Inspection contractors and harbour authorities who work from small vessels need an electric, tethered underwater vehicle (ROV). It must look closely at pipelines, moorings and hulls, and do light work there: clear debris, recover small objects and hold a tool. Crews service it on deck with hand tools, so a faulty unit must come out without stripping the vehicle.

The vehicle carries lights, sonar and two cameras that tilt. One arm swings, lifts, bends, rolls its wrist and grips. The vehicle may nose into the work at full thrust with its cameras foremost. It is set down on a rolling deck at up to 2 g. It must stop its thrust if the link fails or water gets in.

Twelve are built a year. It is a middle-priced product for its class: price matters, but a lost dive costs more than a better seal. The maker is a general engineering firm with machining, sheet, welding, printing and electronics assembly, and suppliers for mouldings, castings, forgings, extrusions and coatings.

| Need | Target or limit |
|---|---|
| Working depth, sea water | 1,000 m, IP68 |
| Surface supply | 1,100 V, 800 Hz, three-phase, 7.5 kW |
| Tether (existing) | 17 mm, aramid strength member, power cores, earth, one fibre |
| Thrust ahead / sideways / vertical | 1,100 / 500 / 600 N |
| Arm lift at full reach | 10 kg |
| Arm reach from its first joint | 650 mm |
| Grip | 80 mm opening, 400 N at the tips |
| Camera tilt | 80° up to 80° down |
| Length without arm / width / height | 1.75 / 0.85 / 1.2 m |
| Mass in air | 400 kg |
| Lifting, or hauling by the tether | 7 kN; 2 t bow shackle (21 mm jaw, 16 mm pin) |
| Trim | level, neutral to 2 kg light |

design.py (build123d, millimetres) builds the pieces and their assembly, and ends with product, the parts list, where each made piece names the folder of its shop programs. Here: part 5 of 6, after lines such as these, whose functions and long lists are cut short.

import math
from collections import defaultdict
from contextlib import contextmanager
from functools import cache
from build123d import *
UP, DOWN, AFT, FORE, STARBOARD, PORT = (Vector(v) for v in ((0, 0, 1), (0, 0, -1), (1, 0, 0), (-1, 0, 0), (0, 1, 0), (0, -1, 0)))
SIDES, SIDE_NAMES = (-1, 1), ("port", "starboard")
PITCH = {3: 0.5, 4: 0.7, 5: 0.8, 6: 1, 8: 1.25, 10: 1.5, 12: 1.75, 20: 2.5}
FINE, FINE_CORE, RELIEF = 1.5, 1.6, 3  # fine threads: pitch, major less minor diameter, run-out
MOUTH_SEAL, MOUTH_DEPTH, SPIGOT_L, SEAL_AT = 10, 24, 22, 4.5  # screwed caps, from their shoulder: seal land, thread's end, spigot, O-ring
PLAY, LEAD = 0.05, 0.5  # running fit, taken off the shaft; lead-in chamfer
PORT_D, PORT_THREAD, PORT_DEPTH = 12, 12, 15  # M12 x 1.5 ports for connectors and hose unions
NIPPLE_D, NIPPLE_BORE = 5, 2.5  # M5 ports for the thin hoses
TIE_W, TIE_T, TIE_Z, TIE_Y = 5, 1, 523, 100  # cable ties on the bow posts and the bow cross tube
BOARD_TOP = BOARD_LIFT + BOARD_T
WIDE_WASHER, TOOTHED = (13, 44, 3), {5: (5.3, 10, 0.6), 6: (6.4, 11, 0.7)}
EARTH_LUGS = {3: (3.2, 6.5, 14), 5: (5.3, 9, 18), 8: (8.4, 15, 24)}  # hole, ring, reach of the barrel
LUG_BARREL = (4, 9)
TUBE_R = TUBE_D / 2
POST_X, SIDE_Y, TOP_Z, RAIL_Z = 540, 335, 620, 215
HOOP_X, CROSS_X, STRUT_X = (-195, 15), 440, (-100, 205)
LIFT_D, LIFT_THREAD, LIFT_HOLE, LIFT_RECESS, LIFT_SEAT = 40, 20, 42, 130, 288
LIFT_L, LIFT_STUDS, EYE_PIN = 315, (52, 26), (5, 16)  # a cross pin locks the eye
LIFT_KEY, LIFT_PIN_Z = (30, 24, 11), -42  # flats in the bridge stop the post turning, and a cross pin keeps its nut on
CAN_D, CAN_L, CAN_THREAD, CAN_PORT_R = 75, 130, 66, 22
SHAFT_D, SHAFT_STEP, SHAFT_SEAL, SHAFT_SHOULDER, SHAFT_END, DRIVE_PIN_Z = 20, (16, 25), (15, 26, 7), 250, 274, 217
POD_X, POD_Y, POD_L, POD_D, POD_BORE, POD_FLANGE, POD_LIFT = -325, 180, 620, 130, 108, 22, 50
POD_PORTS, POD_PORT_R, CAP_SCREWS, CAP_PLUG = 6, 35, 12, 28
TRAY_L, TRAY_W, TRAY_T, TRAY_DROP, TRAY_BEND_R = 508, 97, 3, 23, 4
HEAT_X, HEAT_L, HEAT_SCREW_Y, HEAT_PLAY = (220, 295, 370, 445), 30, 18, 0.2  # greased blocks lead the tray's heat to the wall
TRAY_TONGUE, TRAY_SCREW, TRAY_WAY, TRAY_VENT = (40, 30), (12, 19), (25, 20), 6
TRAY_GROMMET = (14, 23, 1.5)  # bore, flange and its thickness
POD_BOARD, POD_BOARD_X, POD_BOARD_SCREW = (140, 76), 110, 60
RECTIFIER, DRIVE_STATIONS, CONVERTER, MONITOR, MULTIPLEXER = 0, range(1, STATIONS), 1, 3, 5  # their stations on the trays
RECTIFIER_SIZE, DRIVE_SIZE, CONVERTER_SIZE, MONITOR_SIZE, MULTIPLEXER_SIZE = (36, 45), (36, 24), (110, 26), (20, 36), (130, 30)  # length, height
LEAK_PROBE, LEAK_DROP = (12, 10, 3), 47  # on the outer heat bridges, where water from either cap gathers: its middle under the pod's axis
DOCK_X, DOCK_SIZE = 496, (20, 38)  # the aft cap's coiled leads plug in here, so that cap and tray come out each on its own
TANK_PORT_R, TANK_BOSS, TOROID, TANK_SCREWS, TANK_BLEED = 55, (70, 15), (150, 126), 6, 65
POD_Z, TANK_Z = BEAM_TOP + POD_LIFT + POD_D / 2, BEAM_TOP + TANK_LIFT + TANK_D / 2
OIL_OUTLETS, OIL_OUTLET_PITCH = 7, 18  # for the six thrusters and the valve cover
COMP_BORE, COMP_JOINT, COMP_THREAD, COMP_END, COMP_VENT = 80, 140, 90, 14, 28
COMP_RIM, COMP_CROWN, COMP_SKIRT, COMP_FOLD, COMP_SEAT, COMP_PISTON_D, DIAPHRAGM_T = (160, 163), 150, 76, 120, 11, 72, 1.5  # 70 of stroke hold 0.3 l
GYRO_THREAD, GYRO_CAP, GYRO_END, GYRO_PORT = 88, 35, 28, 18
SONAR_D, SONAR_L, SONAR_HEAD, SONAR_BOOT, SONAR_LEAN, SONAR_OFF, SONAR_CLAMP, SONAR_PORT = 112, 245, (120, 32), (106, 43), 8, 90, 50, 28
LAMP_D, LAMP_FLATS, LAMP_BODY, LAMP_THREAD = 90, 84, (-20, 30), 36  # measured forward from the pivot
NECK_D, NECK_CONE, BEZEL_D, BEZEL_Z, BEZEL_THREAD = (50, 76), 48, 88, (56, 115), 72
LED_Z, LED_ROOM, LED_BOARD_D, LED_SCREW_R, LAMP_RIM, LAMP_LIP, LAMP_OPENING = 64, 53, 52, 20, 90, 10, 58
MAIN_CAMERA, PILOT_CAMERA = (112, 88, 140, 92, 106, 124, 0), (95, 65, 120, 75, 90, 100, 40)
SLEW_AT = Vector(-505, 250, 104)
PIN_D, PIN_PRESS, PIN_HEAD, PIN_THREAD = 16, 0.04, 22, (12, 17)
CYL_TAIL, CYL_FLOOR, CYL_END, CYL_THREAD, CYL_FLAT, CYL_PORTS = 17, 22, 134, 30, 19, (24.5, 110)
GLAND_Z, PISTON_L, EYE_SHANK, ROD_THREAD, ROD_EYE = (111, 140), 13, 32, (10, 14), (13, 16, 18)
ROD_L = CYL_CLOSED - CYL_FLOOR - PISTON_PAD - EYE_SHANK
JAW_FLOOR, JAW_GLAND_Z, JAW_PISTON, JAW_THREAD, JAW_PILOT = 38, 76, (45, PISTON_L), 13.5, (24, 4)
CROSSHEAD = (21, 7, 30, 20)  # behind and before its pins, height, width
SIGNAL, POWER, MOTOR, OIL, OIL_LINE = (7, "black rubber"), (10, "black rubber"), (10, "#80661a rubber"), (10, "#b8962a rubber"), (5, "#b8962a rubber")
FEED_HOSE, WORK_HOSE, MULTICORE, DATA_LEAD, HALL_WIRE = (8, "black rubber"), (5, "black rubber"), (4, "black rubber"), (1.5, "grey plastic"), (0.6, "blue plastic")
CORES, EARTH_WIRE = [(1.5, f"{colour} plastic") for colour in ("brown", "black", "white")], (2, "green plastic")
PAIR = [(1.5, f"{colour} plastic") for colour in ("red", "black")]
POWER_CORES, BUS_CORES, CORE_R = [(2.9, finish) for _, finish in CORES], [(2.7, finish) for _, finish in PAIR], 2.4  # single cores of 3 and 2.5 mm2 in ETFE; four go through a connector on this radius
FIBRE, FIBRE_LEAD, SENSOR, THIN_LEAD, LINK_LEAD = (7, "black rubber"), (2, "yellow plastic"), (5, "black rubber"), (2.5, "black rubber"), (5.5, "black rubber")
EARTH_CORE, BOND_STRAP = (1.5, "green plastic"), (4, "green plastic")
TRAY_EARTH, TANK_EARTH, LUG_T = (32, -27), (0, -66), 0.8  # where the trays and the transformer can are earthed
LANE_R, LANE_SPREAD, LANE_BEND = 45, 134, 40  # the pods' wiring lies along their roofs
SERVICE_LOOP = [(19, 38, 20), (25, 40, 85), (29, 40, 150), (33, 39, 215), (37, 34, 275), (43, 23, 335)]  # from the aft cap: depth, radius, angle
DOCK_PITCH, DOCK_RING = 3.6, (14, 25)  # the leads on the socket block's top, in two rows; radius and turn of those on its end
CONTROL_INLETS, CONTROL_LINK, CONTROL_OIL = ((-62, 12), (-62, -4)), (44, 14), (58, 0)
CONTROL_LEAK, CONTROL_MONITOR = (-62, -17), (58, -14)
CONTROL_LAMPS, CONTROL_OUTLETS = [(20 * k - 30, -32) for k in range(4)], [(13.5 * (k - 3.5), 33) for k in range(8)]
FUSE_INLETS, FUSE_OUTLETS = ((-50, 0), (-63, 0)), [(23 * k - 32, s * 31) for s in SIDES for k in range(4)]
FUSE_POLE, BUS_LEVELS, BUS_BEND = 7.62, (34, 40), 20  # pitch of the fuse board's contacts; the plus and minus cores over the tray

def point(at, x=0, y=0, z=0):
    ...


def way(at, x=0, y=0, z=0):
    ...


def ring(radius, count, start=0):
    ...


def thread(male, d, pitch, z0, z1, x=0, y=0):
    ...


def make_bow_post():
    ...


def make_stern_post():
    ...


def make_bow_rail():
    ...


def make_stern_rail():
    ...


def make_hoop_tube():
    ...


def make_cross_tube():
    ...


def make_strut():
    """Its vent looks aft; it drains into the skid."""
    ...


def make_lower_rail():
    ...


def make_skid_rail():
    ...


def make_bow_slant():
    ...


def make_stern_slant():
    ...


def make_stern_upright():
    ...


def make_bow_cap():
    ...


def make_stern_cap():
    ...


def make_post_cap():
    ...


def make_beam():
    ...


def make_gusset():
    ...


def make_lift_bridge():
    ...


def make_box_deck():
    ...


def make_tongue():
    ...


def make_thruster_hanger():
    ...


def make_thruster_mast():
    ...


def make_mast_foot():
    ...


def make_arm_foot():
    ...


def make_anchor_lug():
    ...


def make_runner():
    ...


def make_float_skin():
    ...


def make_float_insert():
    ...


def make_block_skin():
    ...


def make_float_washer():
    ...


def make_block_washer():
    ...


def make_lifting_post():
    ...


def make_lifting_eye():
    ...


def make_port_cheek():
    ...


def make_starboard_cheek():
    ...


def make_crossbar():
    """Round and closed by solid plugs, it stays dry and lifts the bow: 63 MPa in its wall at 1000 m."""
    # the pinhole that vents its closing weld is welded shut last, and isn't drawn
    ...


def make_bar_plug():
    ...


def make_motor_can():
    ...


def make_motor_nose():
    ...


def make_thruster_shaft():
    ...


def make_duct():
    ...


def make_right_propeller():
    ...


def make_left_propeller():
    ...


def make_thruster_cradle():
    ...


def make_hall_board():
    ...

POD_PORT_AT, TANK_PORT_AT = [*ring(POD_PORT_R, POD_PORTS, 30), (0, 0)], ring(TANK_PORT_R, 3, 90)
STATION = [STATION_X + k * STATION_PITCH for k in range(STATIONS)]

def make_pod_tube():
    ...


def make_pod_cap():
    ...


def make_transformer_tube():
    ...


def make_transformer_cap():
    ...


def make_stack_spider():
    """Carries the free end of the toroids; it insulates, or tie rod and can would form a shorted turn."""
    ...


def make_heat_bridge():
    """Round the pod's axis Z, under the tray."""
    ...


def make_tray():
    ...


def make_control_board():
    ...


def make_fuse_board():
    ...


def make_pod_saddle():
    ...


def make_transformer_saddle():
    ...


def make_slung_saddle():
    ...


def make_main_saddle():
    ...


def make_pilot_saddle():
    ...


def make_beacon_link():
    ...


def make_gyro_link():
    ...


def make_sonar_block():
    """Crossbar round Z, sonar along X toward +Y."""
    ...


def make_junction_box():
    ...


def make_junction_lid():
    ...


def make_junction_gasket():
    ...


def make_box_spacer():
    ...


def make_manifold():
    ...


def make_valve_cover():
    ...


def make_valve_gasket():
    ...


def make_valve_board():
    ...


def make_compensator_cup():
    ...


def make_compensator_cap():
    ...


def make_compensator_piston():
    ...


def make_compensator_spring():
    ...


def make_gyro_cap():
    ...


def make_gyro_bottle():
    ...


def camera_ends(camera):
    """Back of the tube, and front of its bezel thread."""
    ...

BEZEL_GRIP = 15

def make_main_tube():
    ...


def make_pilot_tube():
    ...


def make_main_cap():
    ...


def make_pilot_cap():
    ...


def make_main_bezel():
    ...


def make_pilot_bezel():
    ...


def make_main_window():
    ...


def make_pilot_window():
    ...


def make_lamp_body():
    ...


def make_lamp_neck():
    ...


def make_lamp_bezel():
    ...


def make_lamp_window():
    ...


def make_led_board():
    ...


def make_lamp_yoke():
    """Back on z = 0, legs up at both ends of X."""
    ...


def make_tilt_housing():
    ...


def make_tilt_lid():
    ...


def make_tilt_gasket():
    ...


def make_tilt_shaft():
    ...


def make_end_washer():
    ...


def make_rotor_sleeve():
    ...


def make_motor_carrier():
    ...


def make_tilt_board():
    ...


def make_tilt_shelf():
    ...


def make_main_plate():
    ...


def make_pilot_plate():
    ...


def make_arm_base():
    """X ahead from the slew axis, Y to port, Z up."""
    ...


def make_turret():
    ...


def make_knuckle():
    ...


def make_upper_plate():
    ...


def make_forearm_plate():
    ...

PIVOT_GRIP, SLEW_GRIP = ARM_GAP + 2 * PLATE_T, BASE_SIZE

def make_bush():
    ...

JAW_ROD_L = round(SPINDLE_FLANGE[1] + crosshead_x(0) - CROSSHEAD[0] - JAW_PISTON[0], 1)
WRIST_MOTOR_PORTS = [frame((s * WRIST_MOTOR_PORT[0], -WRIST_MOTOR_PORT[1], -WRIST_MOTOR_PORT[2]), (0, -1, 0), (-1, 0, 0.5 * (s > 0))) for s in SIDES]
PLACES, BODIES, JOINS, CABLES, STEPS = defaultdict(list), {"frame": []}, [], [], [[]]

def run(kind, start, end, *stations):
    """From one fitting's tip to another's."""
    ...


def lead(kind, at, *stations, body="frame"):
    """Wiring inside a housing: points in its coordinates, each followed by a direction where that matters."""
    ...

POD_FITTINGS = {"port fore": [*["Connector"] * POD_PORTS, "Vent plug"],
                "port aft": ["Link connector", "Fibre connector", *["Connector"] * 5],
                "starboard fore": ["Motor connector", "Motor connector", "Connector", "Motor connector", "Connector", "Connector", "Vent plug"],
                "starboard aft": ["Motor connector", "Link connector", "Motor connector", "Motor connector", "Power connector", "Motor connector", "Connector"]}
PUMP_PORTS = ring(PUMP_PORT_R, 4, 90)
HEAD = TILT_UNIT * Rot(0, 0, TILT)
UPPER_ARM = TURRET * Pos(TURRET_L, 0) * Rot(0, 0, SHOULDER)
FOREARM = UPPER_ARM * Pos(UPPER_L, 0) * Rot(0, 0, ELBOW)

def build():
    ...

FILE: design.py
def wire_pod(s):
    """Each lead rises to a lane under the roof, runs along it and comes down; in the tray's coordinates, from its top. Those that name no second end go to the tray's socket block."""
    top = Pos(POD_X + CAP_PLUG, s * POD_Y, POD_Z - TRAY_DROP + TRAY_T)
    axis, length, cap = TRAY_DROP - TRAY_T, POD_L - 2 * CAP_PLUG, CAP_PLUG + POD_FLANGE

    def socket(k, off=0):
        y, z = POD_PORT_AT[k]
        return [(-cap, off - y, axis + z, AFT), (0, off - y, axis + z, AFT), *[(TRAY_WAY[0], 0, 0, UP)] * (z < 1 - POD_PORT_R)]

    def plug(place, off=0):
        return [(POD_BOARD_X + place[0] + off, place[1], BOARD_TOP, UP)]

    def terminal(station, size, y=0, x=0):
        return [(STATION[station] + x, y, size[1], UP)]

    def coil(depth, radius, angle):
        y, z = ring(radius, 1, angle)[0]
        return length - depth, y, axis + z

    for piece, (y, z) in zip(POD_FITTINGS[f"{SIDE_NAMES[s > 0]} aft"], POD_PORT_AT):  # one coiled lead from each connector, to be plugged in with the cap held off
        start, size = math.degrees(math.atan2(z, y)), 1 if y or z else 0.45
        cores = [({"Link connector": LINK_LEAD, "Fibre connector": FIBRE_LEAD}.get(piece, MULTICORE if y or z else THIN_LEAD), (0, 0))]
        if piece == "Power connector":  # three phases and earth, as single cores outside the other coils
            cores, size = zip([*POWER_CORES, EARTH_WIRE], ring(CORE_R, 4)), 1.18
        for kind, (out, ahead) in cores:
            lead(kind, top, *((*coil(depth, math.hypot(y, z) + out, start + math.degrees(ahead / POD_PORT_R)), FORE) for depth in (-cap, 0)),
                 *(coil(depth - ahead, size * radius + out, start + angle) for depth, radius, angle in SERVICE_LOOP),
                 (*coil(length - DOCK_X - DOCK_SIZE[0] / 2, DOCK_RING[0] * bool(y or z) + out, start + DOCK_RING[1] + math.degrees(ahead / DOCK_RING[0])), FORE))
    reach, low, way_up = HEAT_L / 2 + LEAK_PROBE[2], axis - LEAK_DROP, TRAY_WAY[0] + TRAY_GROMMET[0] / 3
    probe = [(HEAT_X[0] - reach, 0, low, FORE), (way_up + 25, 0, low + 8, FORE), (way_up, 0, -TRAY_T, UP), (way_up, 0, 2 * TRAY_T, UP)]
    lead(DATA_LEAD, top, (HEAT_X[-1] + reach, 0, low, AFT), (TRAY_L - 5, 0, low + 8), (TRAY_L + 8, 0, -TRAY_T, UP), (DOCK_X + DOCK_SIZE[0] / 2, 0, 6, FORE))  # the aft probe's
    if s > 0:
        drives = dict(zip(DRIVE_STATIONS, (socket(0), socket(1), socket(3), None, None, None, None)))
        pairs = [*((plug(p), terminal(k, DRIVE_SIZE, math.copysign(15, p[1]))) for p, k in zip(FUSE_OUTLETS, drives)), (plug(FUSE_OUTLETS[-1]), None),
                 *((terminal(k, DRIVE_SIZE, x=0 if to else -12), to) for k, to in drives.items()), *((socket(k), None) for k in (2, 4, 5))]
        leads = [*((core, terminal(RECTIFIER, RECTIFIER_SIZE, 8 + 6 * k), None) for k, core in enumerate(POWER_CORES)),
                 *((MULTICORE, *pair) for pair in pairs), (DATA_LEAD, probe, None)]
        lead(DATA_LEAD, top, *((x, -10, DRIVE_SIZE[1] + DATA_LEAD[0] / 2) for x in (DOCK_X - DOCK_SIZE[0] / 2, *STATION[:0:-1])))  # bus and enable, from drive to drive
        for core, (x, y), z in zip(BUS_CORES, FUSE_INLETS, BUS_LEVELS):  # each pole runs straight from the rectifier, with a core to each contact of its inlet
            for k in (-1, 0, 1):
                contact = (POD_BOARD_X + x, y + k * FUSE_POLE)
                lead(core, top, (STATION[RECTIFIER] - RECTIFIER_SIZE[0] / 2, y + k * core[0], z, FORE), (contact[0] + BUS_BEND, contact[1], z, FORE), (*contact, BOARD_TOP, DOWN))
    else:
        valves, tilt, sonar, cameras, gyro, beacon, depth, multiplexer = CONTROL_OUTLETS
        pairs = [(terminal(CONVERTER, CONVERTER_SIZE, 10), None), (terminal(CONVERTER, CONVERTER_SIZE, -10), plug(CONTROL_INLETS[0])),
                 (plug(CONTROL_LINK), terminal(MULTIPLEXER, MULTIPLEXER_SIZE, 5)), (plug(multiplexer), terminal(MULTIPLEXER, MULTIPLEXER_SIZE, 20)),
                 *((plug(p), to) for p, to in zip(CONTROL_LAMPS, (None, None, socket(5), socket(0)))), (plug(tilt), socket(3)), (plug(sonar), socket(4)),
                 *((plug(p), None) for p in (CONTROL_INLETS[1], valves, gyro, beacon, depth))]
        thin = [*((plug(cameras, 1.3 * j), socket(k, 1.3)) for j, k in zip(SIDES, (1, 2))), *((terminal(MULTIPLEXER, MULTIPLEXER_SIZE, -8 * k), socket(k, -1.3)) for k in (1, 2)),
                (terminal(MULTIPLEXER, MULTIPLEXER_SIZE), None), (plug(CONTROL_OIL), None), (plug(CONTROL_MONITOR), terminal(MONITOR, MONITOR_SIZE, -18))]
        leads = [*((MULTICORE, *pair) for pair in pairs), *((THIN_LEAD, *pair) for pair in thin), (FIBRE_LEAD, terminal(MULTIPLEXER, MULTIPLEXER_SIZE, 12), None),
                 (DATA_LEAD, probe, plug(CONTROL_LEAK, -1)), (DATA_LEAD, plug(CONTROL_LEAK, 1), None), (EARTH_CORE, terminal(MONITOR, MONITOR_SIZE, -6), None)]
        for core, y in zip(PAIR, (14, 18)):  # the monitor hangs on both poles of the converter's 300 V input
            (start,), (end,) = terminal(CONVERTER, CONVERTER_SIZE, y, 30), terminal(MONITOR, MONITOR_SIZE, y)
            lead(core, top, start, ((start[0] + end[0]) / 2, y, MONITOR_SIZE[1] + 10, AFT), (*end[:3], DOWN))
    x, y = TRAY_EARTH
    leads.append((EARTH_WIRE, [(x, y + EARTH_LUGS[3][2], LUG_BARREL[0] / 2, STARBOARD), (x + 2, 6, 24, UP)], None))
    leads.sort(key=lambda ends: ends[1][-1][1] + (ends[2] or ends[1])[-1][1])
    count = sum(end is None for _, _, end in leads)
    ways = iter([(DOCK_X + DOCK_PITCH * (-1) ** k, DOCK_PITCH * (k - (count - 1) / 2), DOCK_SIZE[1], UP + FORE)] for k in range(count))
    for k, (kind, start, end) in enumerate(leads):
        end, lane = end or next(ways), math.radians(90 + LANE_SPREAD * (0.5 - k / (len(leads) - 1)))
        x0, x1, y, z = start[-1][0], end[-1][0], LANE_R * math.cos(lane), axis + LANE_R * math.sin(lane)
        along = AFT if x1 > x0 else FORE
        xs = (x0 + along.X * LANE_BEND, x1 - along.X * LANE_BEND) if abs(x1 - x0) > 3 * LANE_BEND else [(x0 + x1) / 2]
        lead(kind, top, *start, *((x, y, z, along) for x in xs), *((*p[:3], -p[3]) for p in end[::-1]))


def round_the_nose(y0, y1, y2):
    """From the light bar down the float's nose and in under it, drifting from one y to the next."""
    return [(-690, y0, 935), (-652, y0, 830), (-607, y1, 742), (-548, y2, 668)]


def through(clip, x, y):
    body, loop = clip
    return body, point(loop, x, y), way(loop, z=-1)


def lay_arm_hoses(ends):
    """Eleven hoses run forward through the beams' clips; nine cross the slew axis and follow the arm's starboard side, with a slack bow at each pivot."""
    ports, bundle, bunch = iter([*ends["work ports"][::-1], ends["drain port"]]), ring(9.3, 9, 180) + ring(3, 2), iter(ring(4.6, 5, 45))
    rear, front = ends["beam clips"]
    for k, (name, end) in enumerate((name, end) for name in ("slew", "shoulder", "elbow", "wrist", "jaw", "drain") for end in ends[name]):
        start, (row, layer) = next(ports), bundle[k]
        x, y, _ = start[1].position
        _, (_, lane, height), _ = clip = through(rear, row, layer)
        way_out = [(x - 22, (3 * y + lane) / 4, height), clip]
        if name == "slew":
            run(WORK_HOSE, start, end, *way_out, *([(-292, 232, 228), (-280, 215, 185), (-262, 232, 150)] if k % 2 == 0 else [(-315, 236, 232), (-340, 195, 180), (-340, 195, 118)]))
            continue
        way_out += [through(front, row, layer), (SLEW_AT.X + 10, lane + 6, height + 16), (SLEW_AT.X - 68 - layer, lane + 16, height - 17 + layer), ("upper arm", point(UPPER_ARM, layer, 55, 76 + row))]
        if name == "shoulder":
            run(WORK_HOSE, start, end, *way_out, *(("upper arm", point(UPPER_ARM, *p)) for p in ([(10, -20, 68), (40, -70, 45), (105, -75, 25)] if k % 2 == 0 else [(-5, -15, 70), (5, -66, 50), (45, -78, 32)])))
        elif name == "elbow":
            run(WORK_HOSE, start, end, *way_out, *(("upper arm", point(UPPER_ARM, *p)) for p in ([(5, 25, 60), (15, 45, 10)] if k % 2 == 0 else [(38, 8, 66), (85, 42, 66), (108, 64, 32)])))
        else:
            row, layer = next(bunch)
            under = [(42 + 16 * (k % 2), -34, 68 + layer)] if name == "wrist" else [(48, -50, 72 + layer), (112, -54, 40 + layer)]
            run(WORK_HOSE, start, end, *way_out, ("upper arm", point(UPPER_ARM, 55, 2 + row, 68 + layer)), through(ends["arm clip"], row, layer),
                ("upper arm", point(UPPER_ARM, 250, 25 + row, 62 + layer)), *(("forearm", point(FOREARM, *p)) for p in [(12 + row, 5, 72 + layer), *under]))


def lay_oil_lines(ends):
    """Two circuits stand just above the sea's pressure. The bow compensator's has the 1100 V parts and no moving seal; the other has the thrusters, the tilt unit and the valve cover."""
    tank_top, _, tank_port = ends["transformer oil"]
    run(OIL, ends["bow compensator"], tank_port, (-150, -218, 135), (-135, -165, 195), (-170, -108, 255), (-260, -105, 265), (-330, -116, 276), (-360, -84, 298))
    run(OIL, tank_top, ends["junction box"][3], (-350, -12, 425), (-310, -50, 460), (-150, -130, 470), (20, -175, 478), (200, -135, 458), (320, -90, 455), (395, -78, 465), (412, -75, 503))
    outlet, inlet = ends["oil block"]
    run(OIL, ends["thruster compensator"], inlet, (-18, -25, 138), (-34, -85, 215), (-38, -102, 300), (-20, -102, 400), (35, -135, 455), (75, -162, 505))
    run(OIL, outlet, ends["tilt oil"], (72, 162, 515), (20, 150, 480), (-150, 70, 485), (-380, 25, 495), (-530, 8, 508))
    middle = OIL_OUTLETS // 2
    run(OIL_LINE, ends["oil outlets"][middle], ends["valve oil"], (0, 6, 530), (-60, 85, 450), (-110, 102, 350), (-150, 135, 245), (-195, 178, 160), (-199, 205, 106))
    for side, s in zip(SIDE_NAMES, SIDES):
        for k, (name, stations) in enumerate((("bow", [(-10, 22, 550), (-200, 45, 535), (-380, 72, 528), (-448, 100, 508), (-447, 134, 490)]),
                                              ("vertical", [(-5, 58, 552), (-55, 160, 552), (-87, 206, 578)]),
                                              ("stern", [(12, 90, 545), (45, 220, 525), (108, 312, 497), (165, 333, 489)])), 1):
            run(OIL_LINE, ends["oil outlets"][middle - s * k], ends[f"{side} {name} oil"], *((x, s * y, z) for x, y, z in stations))


def lay_harness(ends):
    for s in SIDES:
        wire_pod(s)
    lay_arm_hoses(ends)
    lay_oil_lines(ends)
    power_fore, power_aft, control_fore, control_aft = (ends[f"{side} {end}"] for side in SIDE_NAMES[::-1] for end in ("fore", "aft"))
    tether, supply, fibre, _ = ends["junction box"]
    _, primary, secondary = ends["transformer"]
    pump_motor, pressure, suction, back = ends["pump"]
    # Supply
    run(POWER, ends["tether"], tether)
    run(POWER, supply, primary, (440, 15, 480), (420, -20, 390), (370, -45, 325))
    run(POWER, secondary, power_aft[4], (385, 62, 312), (440, 110, 315), (425, 170, 315))
    run(POWER, power_aft[1], control_aft[0], (430, 145, 375), (455, 0, 360), (430, -115, 368))
    run(FIBRE, fibre, control_aft[1], (440, -40, 480), (435, -95, 395), (418, -160, 385))
    # Thrusters and pump
    run(MOTOR, ends["starboard bow"], power_fore[1], (-482, 148, 425))
    run(MOTOR, ends["port bow"], power_fore[0], (-478, -80, 450), (-480, 40, 400), (-460, 125, 372))
    run(MOTOR, ends["starboard vertical"], power_aft[0], (-60, 232, 520), (60, 240, 440), (250, 262, 400), (375, 290, 372), (418, 252, 368))
    run(MOTOR, ends["port vertical"], power_aft[2], (-60, -228, 520), (40, -200, 455), (200, -130, 440), (350, -60, 445), (415, 20, 420), (425, 110, 378))
    run(MOTOR, ends["starboard stern"], power_aft[5], (150, 335, 425), (195, 310, 380), (330, 295, 345), (400, 285, 332), (425, 245, 332))
    run(MOTOR, ends["port stern"], power_aft[3], (135, -315, 455), (135, -250, 440), (210, -150, 437), (350, -75, 437), (425, 10, 400), (435, 110, 345))
    run(MOTOR, pump_motor, power_fore[3], (118, 268, 130), (135, 292, 200), (110, 292, 262), (0, 292, 275), (-240, 294, 280), (-410, 285, 310), (-450, 245, 328))
    # Instruments, cameras and lamps
    run(SIGNAL, ends["valve pack"], power_fore[4], (-255, 252, 125), (-310, 278, 215), (-365, 270, 278), (-440, 228, 302))
    for k, (end, socket) in enumerate(zip((*ends["gyro"], ends["beacon"], ends["depth gauge"]), control_aft[2:])):
        y, z = -258 - 8 * (k % 2), 368 - 8 * (k // 2)
        turn = [(405 + 12 * k, -228, 368 - 6 * k)] if k < 3 else [(425, -175, 340), (440, -228, 355)]
        tail = ([(150, -275, 345), (125, -305, 320), (155, -316, 303)], [(135, -268, 348), (92, -285, 316), (135, -282, 285)],
                [(100, -272, 325), (-60, -290, 290), (-120, -328, 284)], [(100, -280, 315), (-10, -285, 265), (-70, -275, 180), (-104, -282, 143)])[k]
        run(SIGNAL, socket, end, *turn, (380, y, z), (250, y, z - 5), *tail)
    run(SENSOR, ends["bow compensator switch"], control_aft[6], (-100, -243, 105), (-25, -250, 200), (25, -248, 255), (110, -238, 262), (220, -175, 262), (350, -160, 272), (445, -160, 300), (455, -175, 340))
    run(SENSOR, ends["thruster compensator switch"], power_aft[6], (-28, 22, 100), (-35, 62, 175), (0, 98, 252), (75, 108, 264), (250, 115, 266), (400, 122, 278), (468, 150, 318), (445, 178, 348))
    run(SIGNAL, ends["tilt"], control_fore[3], (-525, -20, 525), (-510, -80, 420), (-465, -140, 342))
    for name, s, socket, reach, tail in (("main", -1, control_fore[1], (182, -5, 132), [(-468, -55, 545), (-492, -122, 440), (-460, -178, 392)]),
                                         ("pilot", 1, control_fore[2], (165, 22, -122), [(-470, 25, 545), (-500, -50, 470), (-500, -115, 400), (-455, -146, 372)])):
        loop = [(-530, 158, 562), (-518, 178, 480), (-505, 215, 425), (-485, 252, 475), (-468, 222, 560)]  # slack for the whole tilt
        run(SIGNAL, ends[f"{name} camera"], socket, ("camera head", point(HEAD, *reach)), *((x, s * y, z) for x, y, z in loop),
            ("frame", (-CROSS_X, s * TIE_Y, TOP_Z - TUBE_R - SIGNAL[0] / 2), PORT * s), *tail)
    run(SIGNAL, ends["sonar"], control_fore[4], (-765, -15, 1048), (-720, -45, 1020), *round_the_nose(-62, -45, -60), (-522, -100, 632), (-515, -118, 560), (-525, -160, 400), (-470, -178, 322))
    for side, s, bar_socket, post_socket in zip(SIDE_NAMES, SIDES, (control_fore[0], power_fore[2]), (control_fore[5], power_fore[5])):
        run(SIGNAL, ends[f"{side} bar lamp"], bar_socket, (-662, s * 190, 1005), (-700, s * 125, 975), *round_the_nose(s * 85, s * 65, s * 125), (-535, s * 250, 632),
            ("frame", (-POST_X, s * (SIDE_Y - TUBE_R - SIGNAL[0] / 2), TIE_Z), DOWN), (-510, s * 265, 430), (-450, s * 215, 376))
        run(SIGNAL, ends[f"{side} post lamp"], post_socket, (-560, s * 250, 328), (-475, abs(post_socket[1].position.Y) * s + s * 8, 330))
    # The reservoir feeds the pump, and the pump the manifold
    run(FEED_HOSE, ends["oil reservoir"], suction, (345, 140, 95), (305, 178, 52), (175, 172, 42), (138, 202, 50))
    for end, gallery in zip(sorted((pressure, back), key=lambda end: end[1].position.Y), sorted(ends["galleries"], key=lambda end: end[1].position.Y)):
        y = end[1].position.Y
        run(FEED_HOSE, end, gallery, (90, y, 60), (20, y, 54), (-150, y, 55), (-232, y, 92), (-228, y, 160))


# ======================================================================== The product
ALUMINIUM, STAINLESS, ACETAL, BRONZE = "aluminium 6061-T6", "stainless steel 316", "acetal (POM)", "phosphor bronze"
FRAME_GREY, YELLOW, BLACK, PLASTIC, BRIGHT, STEEL = "#b9b9b8 paint", "#e3be1c plastic", "black anodised", "black plastic", "aluminium", "stainless steel"


def copies(piece, shape):
    return [at * shape for at in PLACES[piece]]


def made(folder, material, finish, **more):
    return {"folder": folder, "material": material, "finish": finish, **more}


def unit(name, grams, finish, material, **more):
    return {"bought": name, "grams": grams, "finish": finish, "material": material, **more}


def standard(name):
    return {"bought": name, "material": STAINLESS, "finish": STEEL}

def screw_in(name, grams, d=PORT_D):
    """A stainless fitting for an M12 or an M5 port."""
    return unit(name, grams, STEEL, STAINLESS, threads=[thread(True, d, FINE if d == PORT_D else PITCH[d], 0, -d)])


def port_threads(ports):
    return [thread(False, PORT_D, FINE, 0, PORT_DEPTH, x, y) for x, y in ports]


def spigot_thread(d, z):
    return thread(True, d, FINE, z - SPIGOT_L, z - MOUTH_SEAL - RELIEF)


def camera_threads(camera):
    """For the cap and the bezel on the tube, and in the bezel."""
    back, front = camera_ends(camera)
    return [thread(False, camera[3], FINE, back + MOUTH_SEAL, back + MOUTH_DEPTH), thread(True, camera[4], FINE, front - BEZEL_GRIP + RELIEF, front),
            thread(False, camera[4], FINE, front - BEZEL_GRIP + LEAD, front + 2)]


PIECES = {
    "Skid rail": made("skid_rail", ALUMINIUM, FRAME_GREY),
    "Bow slant": made("bow_slant", ALUMINIUM, FRAME_GREY),
    "Stern slant": made("stern_slant", ALUMINIUM, FRAME_GREY),
    "Stern upright": made("stern_upright", ALUMINIUM, FRAME_GREY),
    "Bow cap": made("bow_cap", ALUMINIUM, FRAME_GREY),
    "Stern cap": made("stern_cap", ALUMINIUM, FRAME_GREY),
    "Strut": made("strut", ALUMINIUM, FRAME_GREY),
    "Stern post": made("stern_post", ALUMINIUM, FRAME_GREY),
    "Post cap": made("post_cap", ALUMINIUM, FRAME_GREY),
    "Lower rail": made("lower_rail", ALUMINIUM, FRAME_GREY),
    "Bow post": made("bow_post", ALUMINIUM, FRAME_GREY),
    "Bow rail": made("bow_rail", ALUMINIUM, FRAME_GREY),
    "Stern rail": made("stern_rail", ALUMINIUM, FRAME_GREY),
    "Hoop tube": made("hoop_tube", ALUMINIUM, FRAME_GREY),
    "Cross tube": made("cross_tube", ALUMINIUM, FRAME_GREY),
    "Beam": made("beam", ALUMINIUM, FRAME_GREY),
    "Lift bridge": made("lift_bridge", ALUMINIUM, FRAME_GREY),
    "Box deck": made("box_deck", ALUMINIUM, FRAME_GREY),
    "Tongue": made("tongue", ALUMINIUM, FRAME_GREY),
    "Gusset": made("gusset", ALUMINIUM, FRAME_GREY),
    "Thruster hanger": made("thruster_hanger", ALUMINIUM, FRAME_GREY),
    "Thruster mast": made("thruster_mast", ALUMINIUM, FRAME_GREY),
    "Mast foot": made("mast_foot", ALUMINIUM, FRAME_GREY),
    "Arm foot": made("arm_foot", ALUMINIUM, FRAME_GREY),
    "Anchor lug": made("anchor_lug", ALUMINIUM, FRAME_GREY),
    "Runner": made("runner", "HDPE", "#23282d plastic"),
    "Port cheek": made("port_cheek", "HDPE", "#3a3a3e plastic"),
    "Starboard cheek": made("starboard_cheek", "HDPE", "#3a3a3e plastic"),
    "Float skin": made("float_skin", "HDPE", YELLOW),
    "Block skin": made("block_skin", "HDPE", YELLOW),
    "Float insert": made("float_insert", STAINLESS, STEEL),
    "Float washer": made("float_washer", STAINLESS, STEEL),
    "Block washer": made("block_washer", STAINLESS, STEEL),
    "Lifting post": made("lifting_post", STAINLESS, STEEL, threads=[thread(True, LIFT_THREAD, PITCH[20], -LIFT_KEY[2] - 4, -LIFT_STUDS[0]), thread(True, LIFT_THREAD, PITCH[20], LIFT_L + 5, LIFT_L + LIFT_STUDS[1])]),
    "Lifting eye": made("lifting_eye", STAINLESS, STEEL, threads=[{**thread(False, LIFT_THREAD, PITCH[20], 0, 0), "to": [0, LIFT_STUDS[1] + 4, 0]}]),
    "Crossbar": made("crossbar", ALUMINIUM, "#55545a paint"),
    "Bar plug": made("bar_plug", ALUMINIUM, "#55545a paint"),
    "Motor can": made("motor_can", ALUMINIUM, BLACK, threads=[thread(False, CAN_THREAD, FINE, CAN_L - MOUTH_SEAL, CAN_L - MOUTH_DEPTH)]),
    "Motor nose": made("motor_nose", ALUMINIUM, BRIGHT, threads=[spigot_thread(CAN_THREAD, CAN_L)]),
    "Thruster shaft": made("thruster_shaft", STAINLESS, STEEL, threads=[thread(True, 10, PITCH[10], SHAFT_SHOULDER + RELIEF, SHAFT_END)]),
    "Duct": made("duct", "PA12", PLASTIC),
    "Right propeller": made("right_propeller", "PA12", PLASTIC),
    "Left propeller": made("left_propeller", "PA12", PLASTIC),
    "Thruster cradle": made("thruster_cradle", "PA12", PLASTIC),
    "Sonar block": made("sonar_block", "PA12", PLASTIC),
    "Beacon link": made("beacon_link", ALUMINIUM, BRIGHT),
    "Gyro link": made("gyro_link", ALUMINIUM, BRIGHT),
    "Hall board": made("hall_board", "FR4", "green plastic"),
    "Control board": made("control_board", "FR4", "green plastic"),
    "Fuse board": made("fuse_board", "FR4", "green plastic"),
    "Valve board": made("valve_board", "FR4", "green plastic"),
    "Tilt board": made("tilt_board", "FR4", "green plastic"),
    "LED board": made("led_board", "FR4", "white plastic"),
    "Pod tube": made("pod_tube", ALUMINIUM, BRIGHT),
    "Pod cap": made("pod_cap", ALUMINIUM, BRIGHT),
    "Heat bridge": made("heat_bridge", ALUMINIUM, BRIGHT),
    "Box spacer": made("box_spacer", ALUMINIUM, BRIGHT),
    "Transformer tube": made("transformer_tube", ALUMINIUM, BLACK),
    "Transformer cap": made("transformer_cap", ALUMINIUM, BLACK, threads=[thread(False, 12, PITCH[12], -CAP_PLUG - TANK_BOSS[1], 24 - CAP_PLUG - TANK_BOSS[1])]),
    "Tray": made("tray", "aluminium 5052-H32", BRIGHT),
    "Pod saddle": made("pod_saddle", ACETAL, PLASTIC),
    "Transformer saddle": made("transformer_saddle", ACETAL, PLASTIC),
    "Slung saddle": made("slung_saddle", ACETAL, PLASTIC),
    "Main saddle": made("main_saddle", ACETAL, PLASTIC),
    "Pilot saddle": made("pilot_saddle", ACETAL, PLASTIC),
    "Stack spider": made("stack_spider", ACETAL, PLASTIC),
    "Compensator piston": made("compensator_piston", ACETAL, PLASTIC),
    "Bush": made("bush", "phenolic laminate", "brown plastic"),
    "Junction box": made("junction_box", ALUMINIUM, "#77707a paint"),
    "Junction lid": made("junction_lid", ALUMINIUM, "#77707a paint"),
    "Junction gasket": made("junction_gasket", "rubber NBR", "black rubber"),
    "Valve gasket": made("valve_gasket", "rubber NBR", "black rubber"),
    "Tilt gasket": made("tilt_gasket", "rubber NBR", "black rubber"),
    "Manifold": made("manifold", ALUMINIUM, BLACK),
    "Valve cover": made("valve_cover", ALUMINIUM, BLACK),
    "Compensator cup": made("compensator_cup", ACETAL, PLASTIC, threads=[thread(True, COMP_THREAD, FINE, COMP_JOINT + RELIEF, COMP_RIM[0] - 4)]),
    "Compensator cap": made("compensator_cap", ALUMINIUM, BLACK, threads=[thread(False, COMP_THREAD, FINE, COMP_JOINT, COMP_RIM[0] - 2)]),
    "Compensator spring": made("compensator_spring", STAINLESS, STEEL),
    "Gyro bottle": made("gyro_bottle", ALUMINIUM, FRAME_GREY, threads=[thread(False, GYRO_THREAD, FINE, MOUTH_SEAL, MOUTH_DEPTH)]),
    "Gyro cap": made("gyro_cap", ALUMINIUM, BLACK, threads=[spigot_thread(GYRO_THREAD, 0)]),
    "Main tube": made("main_tube", ALUMINIUM, BLACK, threads=camera_threads(MAIN_CAMERA)[:2]),
    "Main cap": made("main_cap", ALUMINIUM, BLACK, threads=[spigot_thread(MAIN_CAMERA[3], 0)]),
    "Main bezel": made("main_bezel", ALUMINIUM, BLACK, threads=camera_threads(MAIN_CAMERA)[2:]),
    "Main window": made("main_window", "acrylic", "clear"),
    "Main plate": made("main_plate", ALUMINIUM, BLACK),
    "Pilot tube": made("pilot_tube", ALUMINIUM, BLACK, threads=camera_threads(PILOT_CAMERA)[:2]),
    "Pilot cap": made("pilot_cap", ALUMINIUM, BLACK, threads=[spigot_thread(PILOT_CAMERA[3], 0)]),
    "Pilot bezel": made("pilot_bezel", ALUMINIUM, BLACK, threads=camera_threads(PILOT_CAMERA)[2:]),
    "Pilot window": made("pilot_window", "acrylic", "clear"),
    "Pilot plate": made("pilot_plate", ALUMINIUM, BLACK),
    "Lamp body": made("lamp_body", ALUMINIUM, BLACK, threads=[thread(False, LAMP_THREAD, FINE, LAMP_BODY[1] - MOUTH_SEAL, LAMP_BODY[1] - MOUTH_DEPTH)]),
    "Lamp neck": made("lamp_neck", ALUMINIUM, BRIGHT, threads=[spigot_thread(LAMP_THREAD, LAMP_BODY[1]), thread(True, BEZEL_THREAD, FINE, BEZEL_Z[0] + RELIEF, LAMP_RIM)]),
    "Lamp bezel": made("lamp_bezel", ACETAL, "#35363a plastic", threads=[thread(False, BEZEL_THREAD, FINE, BEZEL_Z[0] + LEAD, LAMP_RIM + 2)]),
    "Lamp window": made("lamp_window", "acrylic", "clear"),
    "Lamp yoke": made("lamp_yoke", STAINLESS, STEEL),
    "Tilt housing": made("tilt_housing", ALUMINIUM, BLACK),
    "Tilt lid": made("tilt_lid", ALUMINIUM, BLACK),
    "Motor carrier": made("motor_carrier", ALUMINIUM, BRIGHT),
    "Tilt shelf": made("tilt_shelf", ALUMINIUM, BRIGHT),
    "Tilt shaft": made("tilt_shaft", STAINLESS, STEEL),
    "End washer": made("end_washer", STAINLESS, STEEL),
    "Rotor sleeve": made("rotor_sleeve", STAINLESS, STEEL),
    "Arm base": made("arm_base", ALUMINIUM, BLACK),
    "Turret": made("turret", ALUMINIUM, BLACK),
    "Knuckle": made("knuckle", ALUMINIUM, BLACK),
    "Upper plate": made("upper_plate", ALUMINIUM, BLACK),
    "Forearm plate": made("forearm_plate", ALUMINIUM, BLACK),
    "Clevis": made("clevis", ALUMINIUM, BLACK),
    "Upper spacer": made("upper_spacer", ALUMINIUM, BLACK),
    "Forearm rib": made("forearm_rib", ALUMINIUM, BLACK),
    "Wrist housing": made("wrist_housing", ALUMINIUM, BLACK),
    "Palm": made("palm", ALUMINIUM, BLACK),
    "Pivot pin": made("pivot_pin", STAINLESS, STEEL, threads=[thread(True, 12, PITCH[12], -PIVOT_GRIP - RELIEF, -PIVOT_GRIP - PIN_THREAD[1])]),
    "Slew pin": made("slew_pin", STAINLESS, STEEL, threads=[thread(True, 12, PITCH[12], -SLEW_GRIP - RELIEF, -SLEW_GRIP - WIDE_WASHER[2] - PIN_THREAD[1])]),
    "Lug pin": made("lug_pin", STAINLESS, STEEL),
    "Finger": made("finger", STAINLESS, STEEL),
    "Finger pin": made("finger_pin", STAINLESS, STEEL),
    "Crank pin": made("crank_pin", STAINLESS, STEEL),
    "Wrist spindle": made("wrist_spindle", STAINLESS, STEEL),
    "Barrel": made("barrel", ALUMINIUM, BLACK, threads=[thread(False, CYL_THREAD, FINE, CYL_END - RELIEF, CYL_END - 12)]),
    "Gland": made("gland", ALUMINIUM, BLACK, threads=[thread(True, CYL_THREAD, FINE, CYL_END - 11, CYL_END - RELIEF)]),
    "Piston rod": made("piston_rod", STAINLESS, STEEL, threads=[thread(True, 10, PITCH[10], ROD_L + RELIEF, ROD_L + ROD_THREAD[1])]),
    "Rod eye": made("rod_eye", BRONZE, BRONZE, threads=[{**thread(False, 10, PITCH[10], 0, 0), "from": [-EYE_SHANK, 0, 0], "to": [ROD_THREAD[1] + 2 - EYE_SHANK, 0, 0]}]),
    "Jaw rod": made("jaw_rod", STAINLESS, STEEL, threads=[thread(True, 10, PITCH[10], JAW_ROD_L + RELIEF, JAW_ROD_L + JAW_THREAD)]),
    "Crosshead": made("crosshead", STAINLESS, STEEL, threads=[{**thread(False, 10, PITCH[10], 0, 0), "from": [-CROSSHEAD[0], 0, 0], "to": [-CROSSHEAD[1], 0, 0]}]),
    "Jaw gland": made("jaw_gland", BRONZE, BRONZE),
    "Jaw link": made("jaw_link", BRONZE, BRONZE),
    "Tether plate": made("tether_plate", ALUMINIUM, FRAME_GREY),
    "Oil block": made("oil_block", ALUMINIUM, BLACK),
    "Lamp reflector": made("lamp_reflector", ALUMINIUM, BRIGHT),
    "Slew bush": made("slew_bush", "phenolic laminate", "brown plastic"),
    "Tongue rib": made("tongue_rib", ALUMINIUM, FRAME_GREY),
    "Tether rib": made("tether_rib", ALUMINIUM, FRAME_GREY),
    "Elbow": unit("butt-weld elbow 90 deg, 55 x 4, R70, aluminium 6082", 190, FRAME_GREY, ALUMINIUM),
    "Float foam": unit("syntactic foam casting resin, 400 kg/m3, 1000 m", 84600, "white plastic", "resin"),
    "Block foam": unit("syntactic foam casting resin, 400 kg/m3, 1000 m, small pack", 8660, "white plastic", "resin"),
    "Thruster stator": unit("frameless brushless motor 60 x 70, 300 V 1 kW, with timing hole and overhung magnets", 900, "copper", "electrical steel M270-35A"),
    "Thruster rotor": unit("frameless brushless motor 60 x 70, 300 V 1 kW, with timing hole and overhung magnets", 340, STEEL, "mild steel S235"),
    "Shaft seal": unit("rotary shaft seal 15 x 26 x 7, short-lip pressure type, 5 bar at 3000 rpm, with dust lip", 6, "black rubber", "rubber NBR"),
    "Tilt seal": unit("rotary shaft seal 17 x 28 x 7, short-lip pressure type, 5 bar, with dust lip", 7, "black rubber", "rubber NBR"),
    "Piston seal": unit("piston seal 25 x 17.5 x 3.2, PTFE glide ring on NBR, 400 bar", 1.5, "black rubber", "rubber NBR"),
    "Rod seal": unit("rod seal 12 x 16.9 x 2.2, PTFE step seal on NBR, 400 bar", 0.3, "black rubber", "rubber NBR"),
    "Swivel seal": unit("rotary swivel seal 36 x 43.5 x 3.2, PTFE glide ring on NBR, 300 bar", 2.5, "black rubber", "rubber NBR"),
    "Wiper": unit("rod wiper 12 x 18 x 3.5, press-in", 1, "black rubber", "rubber NBR"),
    "Piston band": unit("split guide band 25 x 22 x 4, glass-filled PTFE", 1, "grey plastic", "PTFE", flexible=True),
    "Rod band": unit("split guide band 15 x 12 x 4, glass-filled PTFE", 0.6, "grey plastic", "PTFE", flexible=True),
    "E-clip 12": standard("DIN6799 12"),
    "Bore circlip 35": unit("circlip DIN 472 35 x 1.5", 4, STEEL, STAINLESS),
    "Shaft circlip 25": unit("circlip DIN 471 25 x 1.2", 2, STEEL, STAINLESS),
    "Drive pin": standard("ISO2338 4x28"),
    "Timing pin": standard("ISO2338 3x24"),
    "Dowel 4x20": standard("ISO2338 4x20"),
    "Dowel 6x20": standard("ISO2338 6x20"),
    "Dowel 8x16": standard("ISO2338 8x16"),
    "Wave washer": unit("bearing preload wave washer 21 x 27 x 0.3, 3.5 free, 60 N at 2", 0.5, STEEL, STAINLESS, flexible=True),
    "Tie rod": standard("ROD M12x430"),
    "Float stud": standard("ROD M12x330"),
    "Wide washer M12": unit("washer ISO 7094 M12, A4", 33, STEEL, STAINLESS),
    "Washer M5": unit("washer ISO 7092 M5, A4", 0.3, STEEL, STAINLESS),
    "Washer M8": unit("washer ISO 7092 M8, A4", 1.5, STEEL, STAINLESS),
    "Washer M6": standard("ISO7089 M6"),
    "Washer M10": standard("ISO7089 M10"),
    "Washer M20": unit("washer ISO 7089 M20, A4", 17, STEEL, STAINLESS),
    "Toothed washer M5": unit("toothed washer DIN 6798 M5, A4", 0.3, STEEL, STAINLESS),
    "Toothed washer M6": unit("toothed washer DIN 6798 M6, A4", 0.4, STEEL, STAINLESS),
    "Eye pin": unit("spring pin ISO 8752 5 x 30, stainless", 3, STEEL, STAINLESS),
    "Board spacer": unit("nylon spacer 3.2 x 6 x 6", 0.2, "white plastic", "PA6"),
    "Connector": screw_in("subsea bulkhead connector M12 with plug, 24 V 10 A, small sleeve", 70),
    "Motor connector": screw_in("subsea bulkhead connector M12 with plug, 600 V 15 A and five signal pins, key A, earthed shell", 75),
    "Link connector": screw_in("subsea bulkhead connector M12 with plug, 600 V 5 A, 18 ways, key B, earthed shell", 75),
    "Supply connector": screw_in("subsea bulkhead connector M12 with plug, 1500 V 10 A, key D, earthed shell", 75),
    "Fibre connector": screw_in("subsea optical bulkhead connector M12 with plug, one single-mode fibre, key E", 75),
    "Power connector": screw_in("subsea bulkhead connector M12 with plug, 600 V 25 A, key C, earthed shell", 75),
    "Angle connector": screw_in("subsea bulkhead connector M12 with angled plug, 24 V 10 A, small sleeve", 65),
    "Tether socket": screw_in("tether supply socket M12, 1500 V 10 A, with earth and one fibre, key F", 75),
    "Tether termination": unit("potted termination for a 17 mm aramid tether, 20 kN, with bend restrictor", 1100, STEEL, STAINLESS),
    "Bend restrictor": unit("potted termination for a 17 mm aramid tether, 20 kN, with bend restrictor", 70, "black rubber", "rubber NBR"),
    "Tray socket": unit("socket block for seven keyed plugs, 600 V 25 A, with one optical contact", 45, "grey plastic", "PBT-GF30"),
    "Stack socket": unit("socket block for two keyed plugs, 1500 V 10 A and 600 V 25 A", 25, "grey plastic", "PBT-GF30"),
    "Leak probe": unit("self-adhesive leak probe 12 x 10 x 3 with lead", 0.5, "white plastic", "PBT-GF30"),
    "Vent plug": screw_in("vacuum test plug M12 with 0.5 bar relief valve, 160 bar outside", 25),
    "Oil switch": screw_in("subsea plunger switch M12 with plug, 24 V, opens when pressed, 25 overtravel", 85),
    "Fill coupling": screw_in("self-sealing oil fill coupling M12 with cap", 40),
    "Relief valve": screw_in("oil relief valve M12, 1 bar", 30),
    "Bleed screw": screw_in("bleed screw M5 with bonded seal", 3, NIPPLE_D),
    "Fill plug": unit("flanged spin-weld plug 50 x 4, polyethylene", 11, YELLOW, "HDPE"),
    "Thermal pad": unit("die-cut thermal pad 52 x 0.5, 3 W/mK", 2, "grey rubber", "silicone"),
    "Earth lug": unit("earth ring lug M3, toothed", 1, "brass", "brass C260"),
    "Earth lug M5": unit("earth ring lug M5, toothed, tinned", 1.3, STEEL, "brass C260"),
    "Earth lug M8": unit("earth ring lug M8, toothed, tinned", 1.9, STEEL, "brass C260"),
    "Tray grommet": unit("flanged nylon cable bush 14 x 20 x 6", 1.2, "white plastic", "PA6"),
    "Grommet": unit("nylon cable bush 6 x 8 x 8", 0.2, "white plastic", "PA6"),
    "Guide ring": unit("split guide bush 39 x 36 x 5.6, bronze-filled PTFE", 2.5, "brown plastic", "PTFE", flexible=True),
    "Hose union": screw_in("hose union M12 x 1.5, 250 bar", 35),
    "Screw plug": screw_in("screw plug DIN 910 M12 x 1.5", 20),
    "Hose nipple": screw_in("hose nipple M5, 250 bar", 9, NIPPLE_D),
    "Banjo": screw_in("banjo hose fitting M5, 250 bar", 12, NIPPLE_D),
    "Thruster band": unit("worm-drive band clamp 12 mm, 70-90", 30, STEEL, STAINLESS, flexible=True),
    "Pod band": unit("worm-drive band clamp 12 mm, 150-170", 45, STEEL, STAINLESS, flexible=True),
    "Transformer band": unit("worm-drive band clamp 12 mm, 180-200", 55, STEEL, STAINLESS, flexible=True),
    "Slung band": unit("worm-drive band clamp 12 mm, 130-150", 42, STEEL, STAINLESS, flexible=True),
    "Main band": unit("worm-drive band clamp 12 mm, 110-130", 38, STEEL, STAINLESS, flexible=True),
    "Pilot band": unit("worm-drive band clamp 12 mm, 90-110", 34, STEEL, STAINLESS, flexible=True),
    "Rail band": unit("worm-drive band clamp 12 mm, 50-70", 18, "blackened steel", STAINLESS, flexible=True),
    "Beacon band": unit("worm-drive band clamp 12 mm, 60-80", 28, STEEL, STAINLESS, flexible=True),
    "Gyro band": unit("worm-drive band clamp 12 mm, 100-120", 36, "blackened steel", STAINLESS, flexible=True),
    "Post band": unit("worm-drive band clamp 12 mm, 55-75", 19, "blackened steel", STAINLESS, flexible=True),
    "Bar band": unit("worm-drive band clamp 12 mm, 45-65", 18, STEEL, STAINLESS, flexible=True),
    "Block band": unit("worm-drive band clamp 12 mm, 40-60", 18, STEEL, STAINLESS, flexible=True),
    "Sonar band": unit("worm-drive band clamp 12 mm, 115-135", 39, "blackened steel", STAINLESS, flexible=True),
    "Cable tie": unit("cable tie 4.8 x 250", 1.2, PLASTIC, "PA6", flexible=True),
    "P-clip": unit("P-clip DIN 3016 30 x 15", 18, STEEL, STAINLESS),
    "Beam clip": unit("P-clip DIN 3016 22 x 15", 14, STEEL, STAINLESS),
    "Arm clip": unit("P-clip DIN 3016 14 x 15", 9, STEEL, STAINLESS),
    "Toroid": unit("potted toroidal transformer 3 kVA, 1100 V to 130 V, 800 Hz", 10700, PLASTIC, "electrical steel M270-35A"),
    "Rectifier": unit("three-phase rectifier 300 V 30 A with bus capacitor", 320, PLASTIC, "PBT-GF30"),
    "Motor drive": unit("brushless servo drive 400 V 6 A, 12 A peak, isolated RS485, runs only with 24 V (5 mA) on its enable input", 90, BLACK, ALUMINIUM),
    "Converter": unit("isolated DC converter 300 V to 24 V 500 W", 380, BLACK, ALUMINIUM),
    "Insulation monitor": unit("insulation monitor for unearthed DC to 400 V, 24 V 1 W, contact opens under 100 kohm", 60, "grey plastic", "PBT-GF30"),
    "Multiplexer": unit("fibre multiplexer 24 V 8 W, two video and eight isolated RS485 channels", 260, BRIGHT, ALUMINIUM),
    "Terminal block": unit("terminal block 8-way 1500 V 32 A", 220, "grey plastic", "PA6"),
    "Diaphragm": unit("rolling diaphragm 80 x 72", 30, "black rubber", "rubber NBR"),
    "Pump unit": unit("subsea hydraulic power unit 300 V 750 W, 140 bar 2.5 l/min, with filter and relief valve", 9000, BLACK, ALUMINIUM, threads=port_threads(PUMP_PORTS)),
    "Valve": unit("miniature 4/3 manifold solenoid valve 24 V 12 W, 210 bar, with pilot check valves, throttles and port seals", 420, "blackened steel", "mild steel S235"),
    "Relief plate": unit("sandwich plate with two 160 bar port reliefs, anti-cavitation checks and port seals", 170, "blackened steel", "mild steel S235"),
    "Ballast": unit("lead trim weight 2.5 kg", 2500, "dark grey paint", "lead"),
    "Anode": unit("zinc bar anode 0.5 kg", 500, "zinc", "zinc"),
    "Arm anode": unit("zinc button anode 26 x 8", 25, "zinc", "zinc"),
    "Beacon": unit("acoustic positioning beacon 24 V 5 W", 1200, "#dba765 plastic", ACETAL, threads=port_threads([(0, 0)])),
    "Depth gauge": unit("depth transmitter 160 bar 24 V", 600, STEEL, STAINLESS, threads=port_threads([(0, 0)])),
    "Gyro": unit("fibre-optic gyro and attitude unit 24 V 6 W", 700, BRIGHT, ALUMINIUM),
    "Main camera": unit("HD zoom camera block 24 V 5 W", 450, PLASTIC, ALUMINIUM),
    "Pilot camera": unit("low-light wide-angle camera block 24 V 3 W", 220, PLASTIC, ALUMINIUM),
    "Sonar": unit("scanning sonar 675 kHz 24 V 10 W", 3200, BLACK, ALUMINIUM, threads=port_threads([(0, SONAR_PORT)])),
    "Sonar boot": unit("scanning sonar 675 kHz 24 V 10 W", 400, "#2c4a96 plastic", "PA6"),
    "Tilt stator": unit("frameless brushless motor 70 x 16, 24 V 40 W", 210, "copper", "electrical steel M270-35A"),
    "Tilt rotor": unit("frameless brushless motor 70 x 16, 24 V 40 W", 60, STEEL, "mild steel S235"),
    "Circular spline": unit("strain wave reducer size 20, hollow, 160:1", 200, STEEL, "alloy steel 42CrMo4"),
    "Flexspline": unit("strain wave reducer size 20, hollow, 160:1", 80, STEEL, "alloy steel 42CrMo4"),
    "Wave generator": unit("strain wave reducer size 20, hollow, 160:1", 110, STEEL, "alloy steel 42CrMo4"),
    "Encoder disc": unit("absolute ring encoder 17 bit 5 V", 25, STEEL, STAINLESS),
    "Encoder head": unit("absolute ring encoder 17 bit 5 V", 8, "green plastic", "PBT-GF30"),
    "Wrist motor": unit("orbital hydraulic motor 12.5 cm3, 140 bar, marine coated, 16 shaft with drive pin", 1900, BLACK, "cast iron", threads=[{**thread(False, NIPPLE_D, PITCH[5], 0, 0), "from": p.position, "to": point(p, z=-7)} for p in WRIST_MOTOR_PORTS]),
    "Wrist motor shaft": unit("orbital hydraulic motor 12.5 cm3, 140 bar, marine coated, 16 shaft with drive pin", 100, STEEL, STAINLESS),
    "Bearing 6001 inner": {"bought": "BEARING 6001"},
    "Bearing 6001 outer": {"bought": "BEARING 6001"},
    "Bearing 6005 inner": {"bought": "BEARING 6005"},
    "Bearing 6005 outer": {"bought": "BEARING 6005"},
    "Bearing 6202 inner": {"bought": "BEARING 6202"},
    "Bearing 6202 outer": {"bought": "BEARING 6202"},
    "Bearing 6803 inner": {"bought": "BEARING 6803"},
    "Bearing 6803 outer": {"bought": "BEARING 6803"},
    "Lock nut M10": standard("ISO7040 M10"),
    "Lock nut M12": standard("ISO7040 M12"),
    "Lock nut M20": standard("ISO7040 M20"),
    "O-ring 24x2": {"bought": "ORING 24x2", "material": "rubber NBR"},
    "O-ring 27.5x2": {"bought": "ORING 27.5x2", "material": "rubber NBR"},
    "O-ring 34x2.5": {"bought": "ORING 34x2.5", "material": "rubber NBR"},
    "O-ring 47x2": {"bought": "ORING 47x2", "material": "rubber NBR"},
    "O-ring 58x2.5": {"bought": "ORING 58x2.5", "material": "rubber NBR"},
    "O-ring 64x2.5": {"bought": "ORING 64x2.5", "material": "rubber NBR"},
    "O-ring 70x2.5": {"bought": "ORING 70x2.5", "material": "rubber NBR"},
    "O-ring 73x2.5": {"bought": "ORING 73x2.5", "material": "rubber NBR"},
    "O-ring 86x2.5": {"bought": "ORING 86x2.5", "material": "rubber NBR"},
    "O-ring 90x2.5": {"bought": "ORING 90x2.5", "material": "rubber NBR"},
    "O-ring 104.5x3.5": {"bought": "ORING 104.5x3.5", "material": "rubber NBR"},
    "O-ring 154.5x3.5": {"bought": "ORING 154.5x3.5", "material": "rubber NBR"},
    "Screw M3x8": standard("ISO4762 M3x8"),
    "Screw M3x10": standard("ISO4762 M3x10"),
    "Screw M3x14": standard("ISO4762 M3x14"),
    "Screw M3x45": standard("ISO4762 M3x45"),
    "Screw M4x10": standard("ISO4762 M4x10"),
    "Screw M4x16": standard("ISO4762 M4x16"),
    "Screw M4x20": standard("ISO4762 M4x20"),
    "Screw M4x60": standard("ISO4762 M4x60"),
    "Screw M5x8": standard("ISO4762 M5x8"),
    "Screw M5x12": standard("ISO4762 M5x12"),
    "Screw M5x16": standard("ISO4762 M5x16"),
    "Screw M5x20": standard("ISO4762 M5x20"),
    "Screw M5x25": standard("ISO4762 M5x25"),
    "Screw M5x30": standard("ISO4762 M5x30"),
    "Screw M5x70": standard("ISO4762 M5x70"),
    "Screw M6x12": standard("ISO4762 M6x12"),
    "Screw M6x16": standard("ISO4762 M6x16"),
    "Screw M6x20": standard("ISO4762 M6x20"),
    "Screw M6x25": standard("ISO4762 M6x25"),
    "Screw M6x45": standard("ISO4762 M6x45"),
    "Screw M6x60": standard("ISO4762 M6x60"),
    "Screw M8x12": standard("ISO4762 M8x12"),
    "Screw M8x16": standard("ISO4762 M8x16"),
    "Screw M8x20": standard("ISO4762 M8x20"),
    "Screw M8x30": standard("ISO4762 M8x30"),
    "Screw M8x45": standard("ISO4762 M8x45"),
    "Screw M8x55": standard("ISO4762 M8x55"),
    "Screw M8x190": standard("ISO4762 M8x190"),
    "Screw M10x35": standard("ISO4762 M10x35"),
    "Sunk screw M3x10": standard("ISO10642 M3x10"),
    "Sunk screw M5x25": standard("ISO10642 M5x25"),
    "Sunk screw M6x16": standard("ISO10642 M6x16"),
    "Sunk screw M8x35": standard("ISO10642 M8x35"),
    "Sunk screw M10x35": standard("ISO10642 M10x35"),
}

if __name__ == "__main__":
    build()
    assembly = Compound(children=[
        *copies("Skid rail", make_skid_rail()),  # Skid rail
        *copies("Bow slant", make_bow_slant()),  # Bow slant
        *copies("Stern slant", make_stern_slant()),  # Stern slant
        *copies("Stern upright", make_stern_upright()),  # Stern upright
        *copies("Bow cap", make_bow_cap()),  # Bow cap
        *copies("Stern cap", make_stern_cap()),  # Stern cap
        *copies("Strut", make_strut()),  # Strut
        *copies("Stern post", make_stern_post()),  # Stern post
        *copies("Post cap", make_post_cap()),  # Post cap
        *copies("Lower rail", make_lower_rail()),  # Lower rail
        *copies("Bow post", make_bow_post()),  # Bow post
        *copies("Bow rail", make_bow_rail()),  # Bow rail
        *copies("Stern rail", make_stern_rail()),  # Stern rail
        *copies("Hoop tube", make_hoop_tube()),  # Hoop tube
        *copies("Cross tube", make_cross_tube()),  # Cross tube
        *copies("Beam", make_beam()),  # Beam
        *copies("Lift bridge", make_lift_bridge()),  # Lift bridge
        *copies("Box deck", make_box_deck()),  # Box deck
        *copies("Tongue", make_tongue()),  # Tongue
        *copies("Gusset", make_gusset()),  # Gusset
        *copies("Thruster hanger", make_thruster_hanger()),  # Thruster hanger
        *copies("Thruster mast", make_thruster_mast()),  # Thruster mast
        *copies("Mast foot", make_mast_foot()),  # Mast foot
        *copies("Arm foot", make_arm_foot()),  # Arm foot
        *copies("Anchor lug", make_anchor_lug()),  # Anchor lug
        *copies("Runner", make_runner()),  # Runner
        *copies("Port cheek", make_port_cheek()),  # Port cheek
        *copies("Starboard cheek", make_starboard_cheek()),  # Starboard cheek
        *copies("Float skin", make_float_skin()),  # Float skin
        *copies("Block skin", make_block_skin()),  # Block skin
        *copies("Float insert", make_float_insert()),  # Float insert
        *copies("Float washer", make_float_washer()),  # Float washer
        *copies("Block washer", make_block_washer()),  # Block washer
        *copies("Lifting post", make_lifting_post()),  # Lifting post
        *copies("Lifting eye", make_lifting_eye()),  # Lifting eye
        *copies("Crossbar", make_crossbar()),  # Crossbar
        *copies("Bar plug", make_bar_plug()),  # Bar plug
        *copies("Motor can", make_motor_can()),  # Motor can
        *copies("Motor nose", make_motor_nose()),  # Motor nose
        *copies("Thruster shaft", make_thruster_shaft()),  # Thruster shaft
        *copies("Duct", make_duct()),  # Duct
        *copies("Right propeller", make_right_propeller()),  # Right propeller
        *copies("Left propeller", make_left_propeller()),  # Left propeller
        *copies("Thruster cradle", make_thruster_cradle()),  # Thruster cradle
        *copies("Sonar block", make_sonar_block()),  # Sonar block
        *copies("Beacon link", make_beacon_link()),  # Beacon link
        *copies("Gyro link", make_gyro_link()),  # Gyro link
        *copies("Hall board", make_hall_board()),  # Hall board
        *copies("Control board", make_control_board()),  # Control board
        *copies("Fuse board", make_fuse_board()),  # Fuse board
        *copies("Valve board", make_valve_board()),  # Valve board
        *copies("Tilt board", make_tilt_board()),  # Tilt board
        *copies("LED board", make_led_board()),  # LED board
        *copies("Pod tube", make_pod_tube()),  # Pod tube
        *copies("Pod cap", make_pod_cap()),  # Pod cap
        *copies("Heat bridge", make_heat_bridge()),  # Heat bridge
        *copies("Box spacer", make_box_spacer()),  # Box spacer
        *copies("Transformer tube", make_transformer_tube()),  # Transformer tube
        *copies("Transformer cap", make_transformer_cap()),  # Transformer cap
        *copies("Tray", make_tray()),  # Tray
        *copies("Pod saddle", make_pod_saddle()),  # Pod saddle
        *copies("Transformer saddle", make_transformer_saddle()),  # Transformer saddle
        *copies("Slung saddle", make_slung_saddle()),  # Slung saddle
        *copies("Main saddle", make_main_saddle()),  # Main saddle
        *copies("Pilot saddle", make_pilot_saddle()),  # Pilot saddle
        *copies("Stack spider", make_stack_spider()),  # Stack spider
        *copies("Compensator piston", make_compensator_piston()),  # Compensator piston
        *copies("Bush", make_bush()),  # Bush
        *copies("Junction box", make_junction_box()),  # Junction box
        *copies("Junction lid", make_junction_lid()),  # Junction lid
        *copies("Junction gasket", make_junction_gasket()),  # Junction gasket
        *copies("Valve gasket", make_valve_gasket()),  # Valve gasket
        *copies("Tilt gasket", make_tilt_gasket()),  # Tilt gasket
        *copies("Manifold", make_manifold()),  # Manifold
        *copies("Valve cover", make_valve_cover()),  # Valve cover
        *copies("Compensator cup", make_compensator_cup()),  # Compensator cup
        *copies("Compensator cap", make_compensator_cap()),  # Compensator cap
        *copies("Compensator spring", make_compensator_spring()),  # Compensator spring
        *copies("Gyro bottle", make_gyro_bottle()),  # Gyro bottle
        *copies("Gyro cap", make_gyro_cap()),  # Gyro cap
        *copies("Main tube", make_main_tube()),  # Main tube
        *copies("Main cap", make_main_cap()),  # Main cap
        *copies("Main bezel", make_main_bezel()),  # Main bezel
        *copies("Main window", make_main_window()),  # Main window
        *copies("Main plate", make_main_plate()),  # Main plate
        *copies("Pilot tube", make_pilot_tube()),  # Pilot tube
        *copies("Pilot cap", make_pilot_cap()),  # Pilot cap
        *copies("Pilot bezel", make_pilot_bezel()),  # Pilot bezel
        *copies("Pilot window", make_pilot_window()),  # Pilot window
        *copies("Pilot plate", make_pilot_plate()),  # Pilot plate
        *copies("Lamp body", make_lamp_body()),  # Lamp body
        *copies("Lamp neck", make_lamp_neck()),  # Lamp neck
        *copies("Lamp bezel", make_lamp_bezel()),  # Lamp bezel
        *copies("Lamp window", make_lamp_window()),  # Lamp window
        *copies("Lamp yoke", make_lamp_yoke()),  # Lamp yoke
        *copies("Tilt housing", make_tilt_housing()),  # Tilt housing
        *copies("Tilt lid", make_tilt_lid()),  # Tilt lid
        *copies("Motor carrier", make_motor_carrier()),  # Motor carrier
        *copies("Tilt shelf", make_tilt_shelf()),  # Tilt shelf
        *copies("Tilt shaft", make_tilt_shaft()),  # Tilt shaft
        *copies("End washer", make_end_washer()),  # End washer
        *copies("Rotor sleeve", make_rotor_sleeve()),  # Rotor sleeve
        *copies("Arm base", make_arm_base()),  # Arm base
        *copies("Turret", make_turret()),  # Turret
        *copies("Knuckle", make_knuckle()),  # Knuckle
        *copies("Upper plate", make_upper_plate()),  # Upper plate
        *copies("Forearm plate", make_forearm_plate()),  # Forearm plate
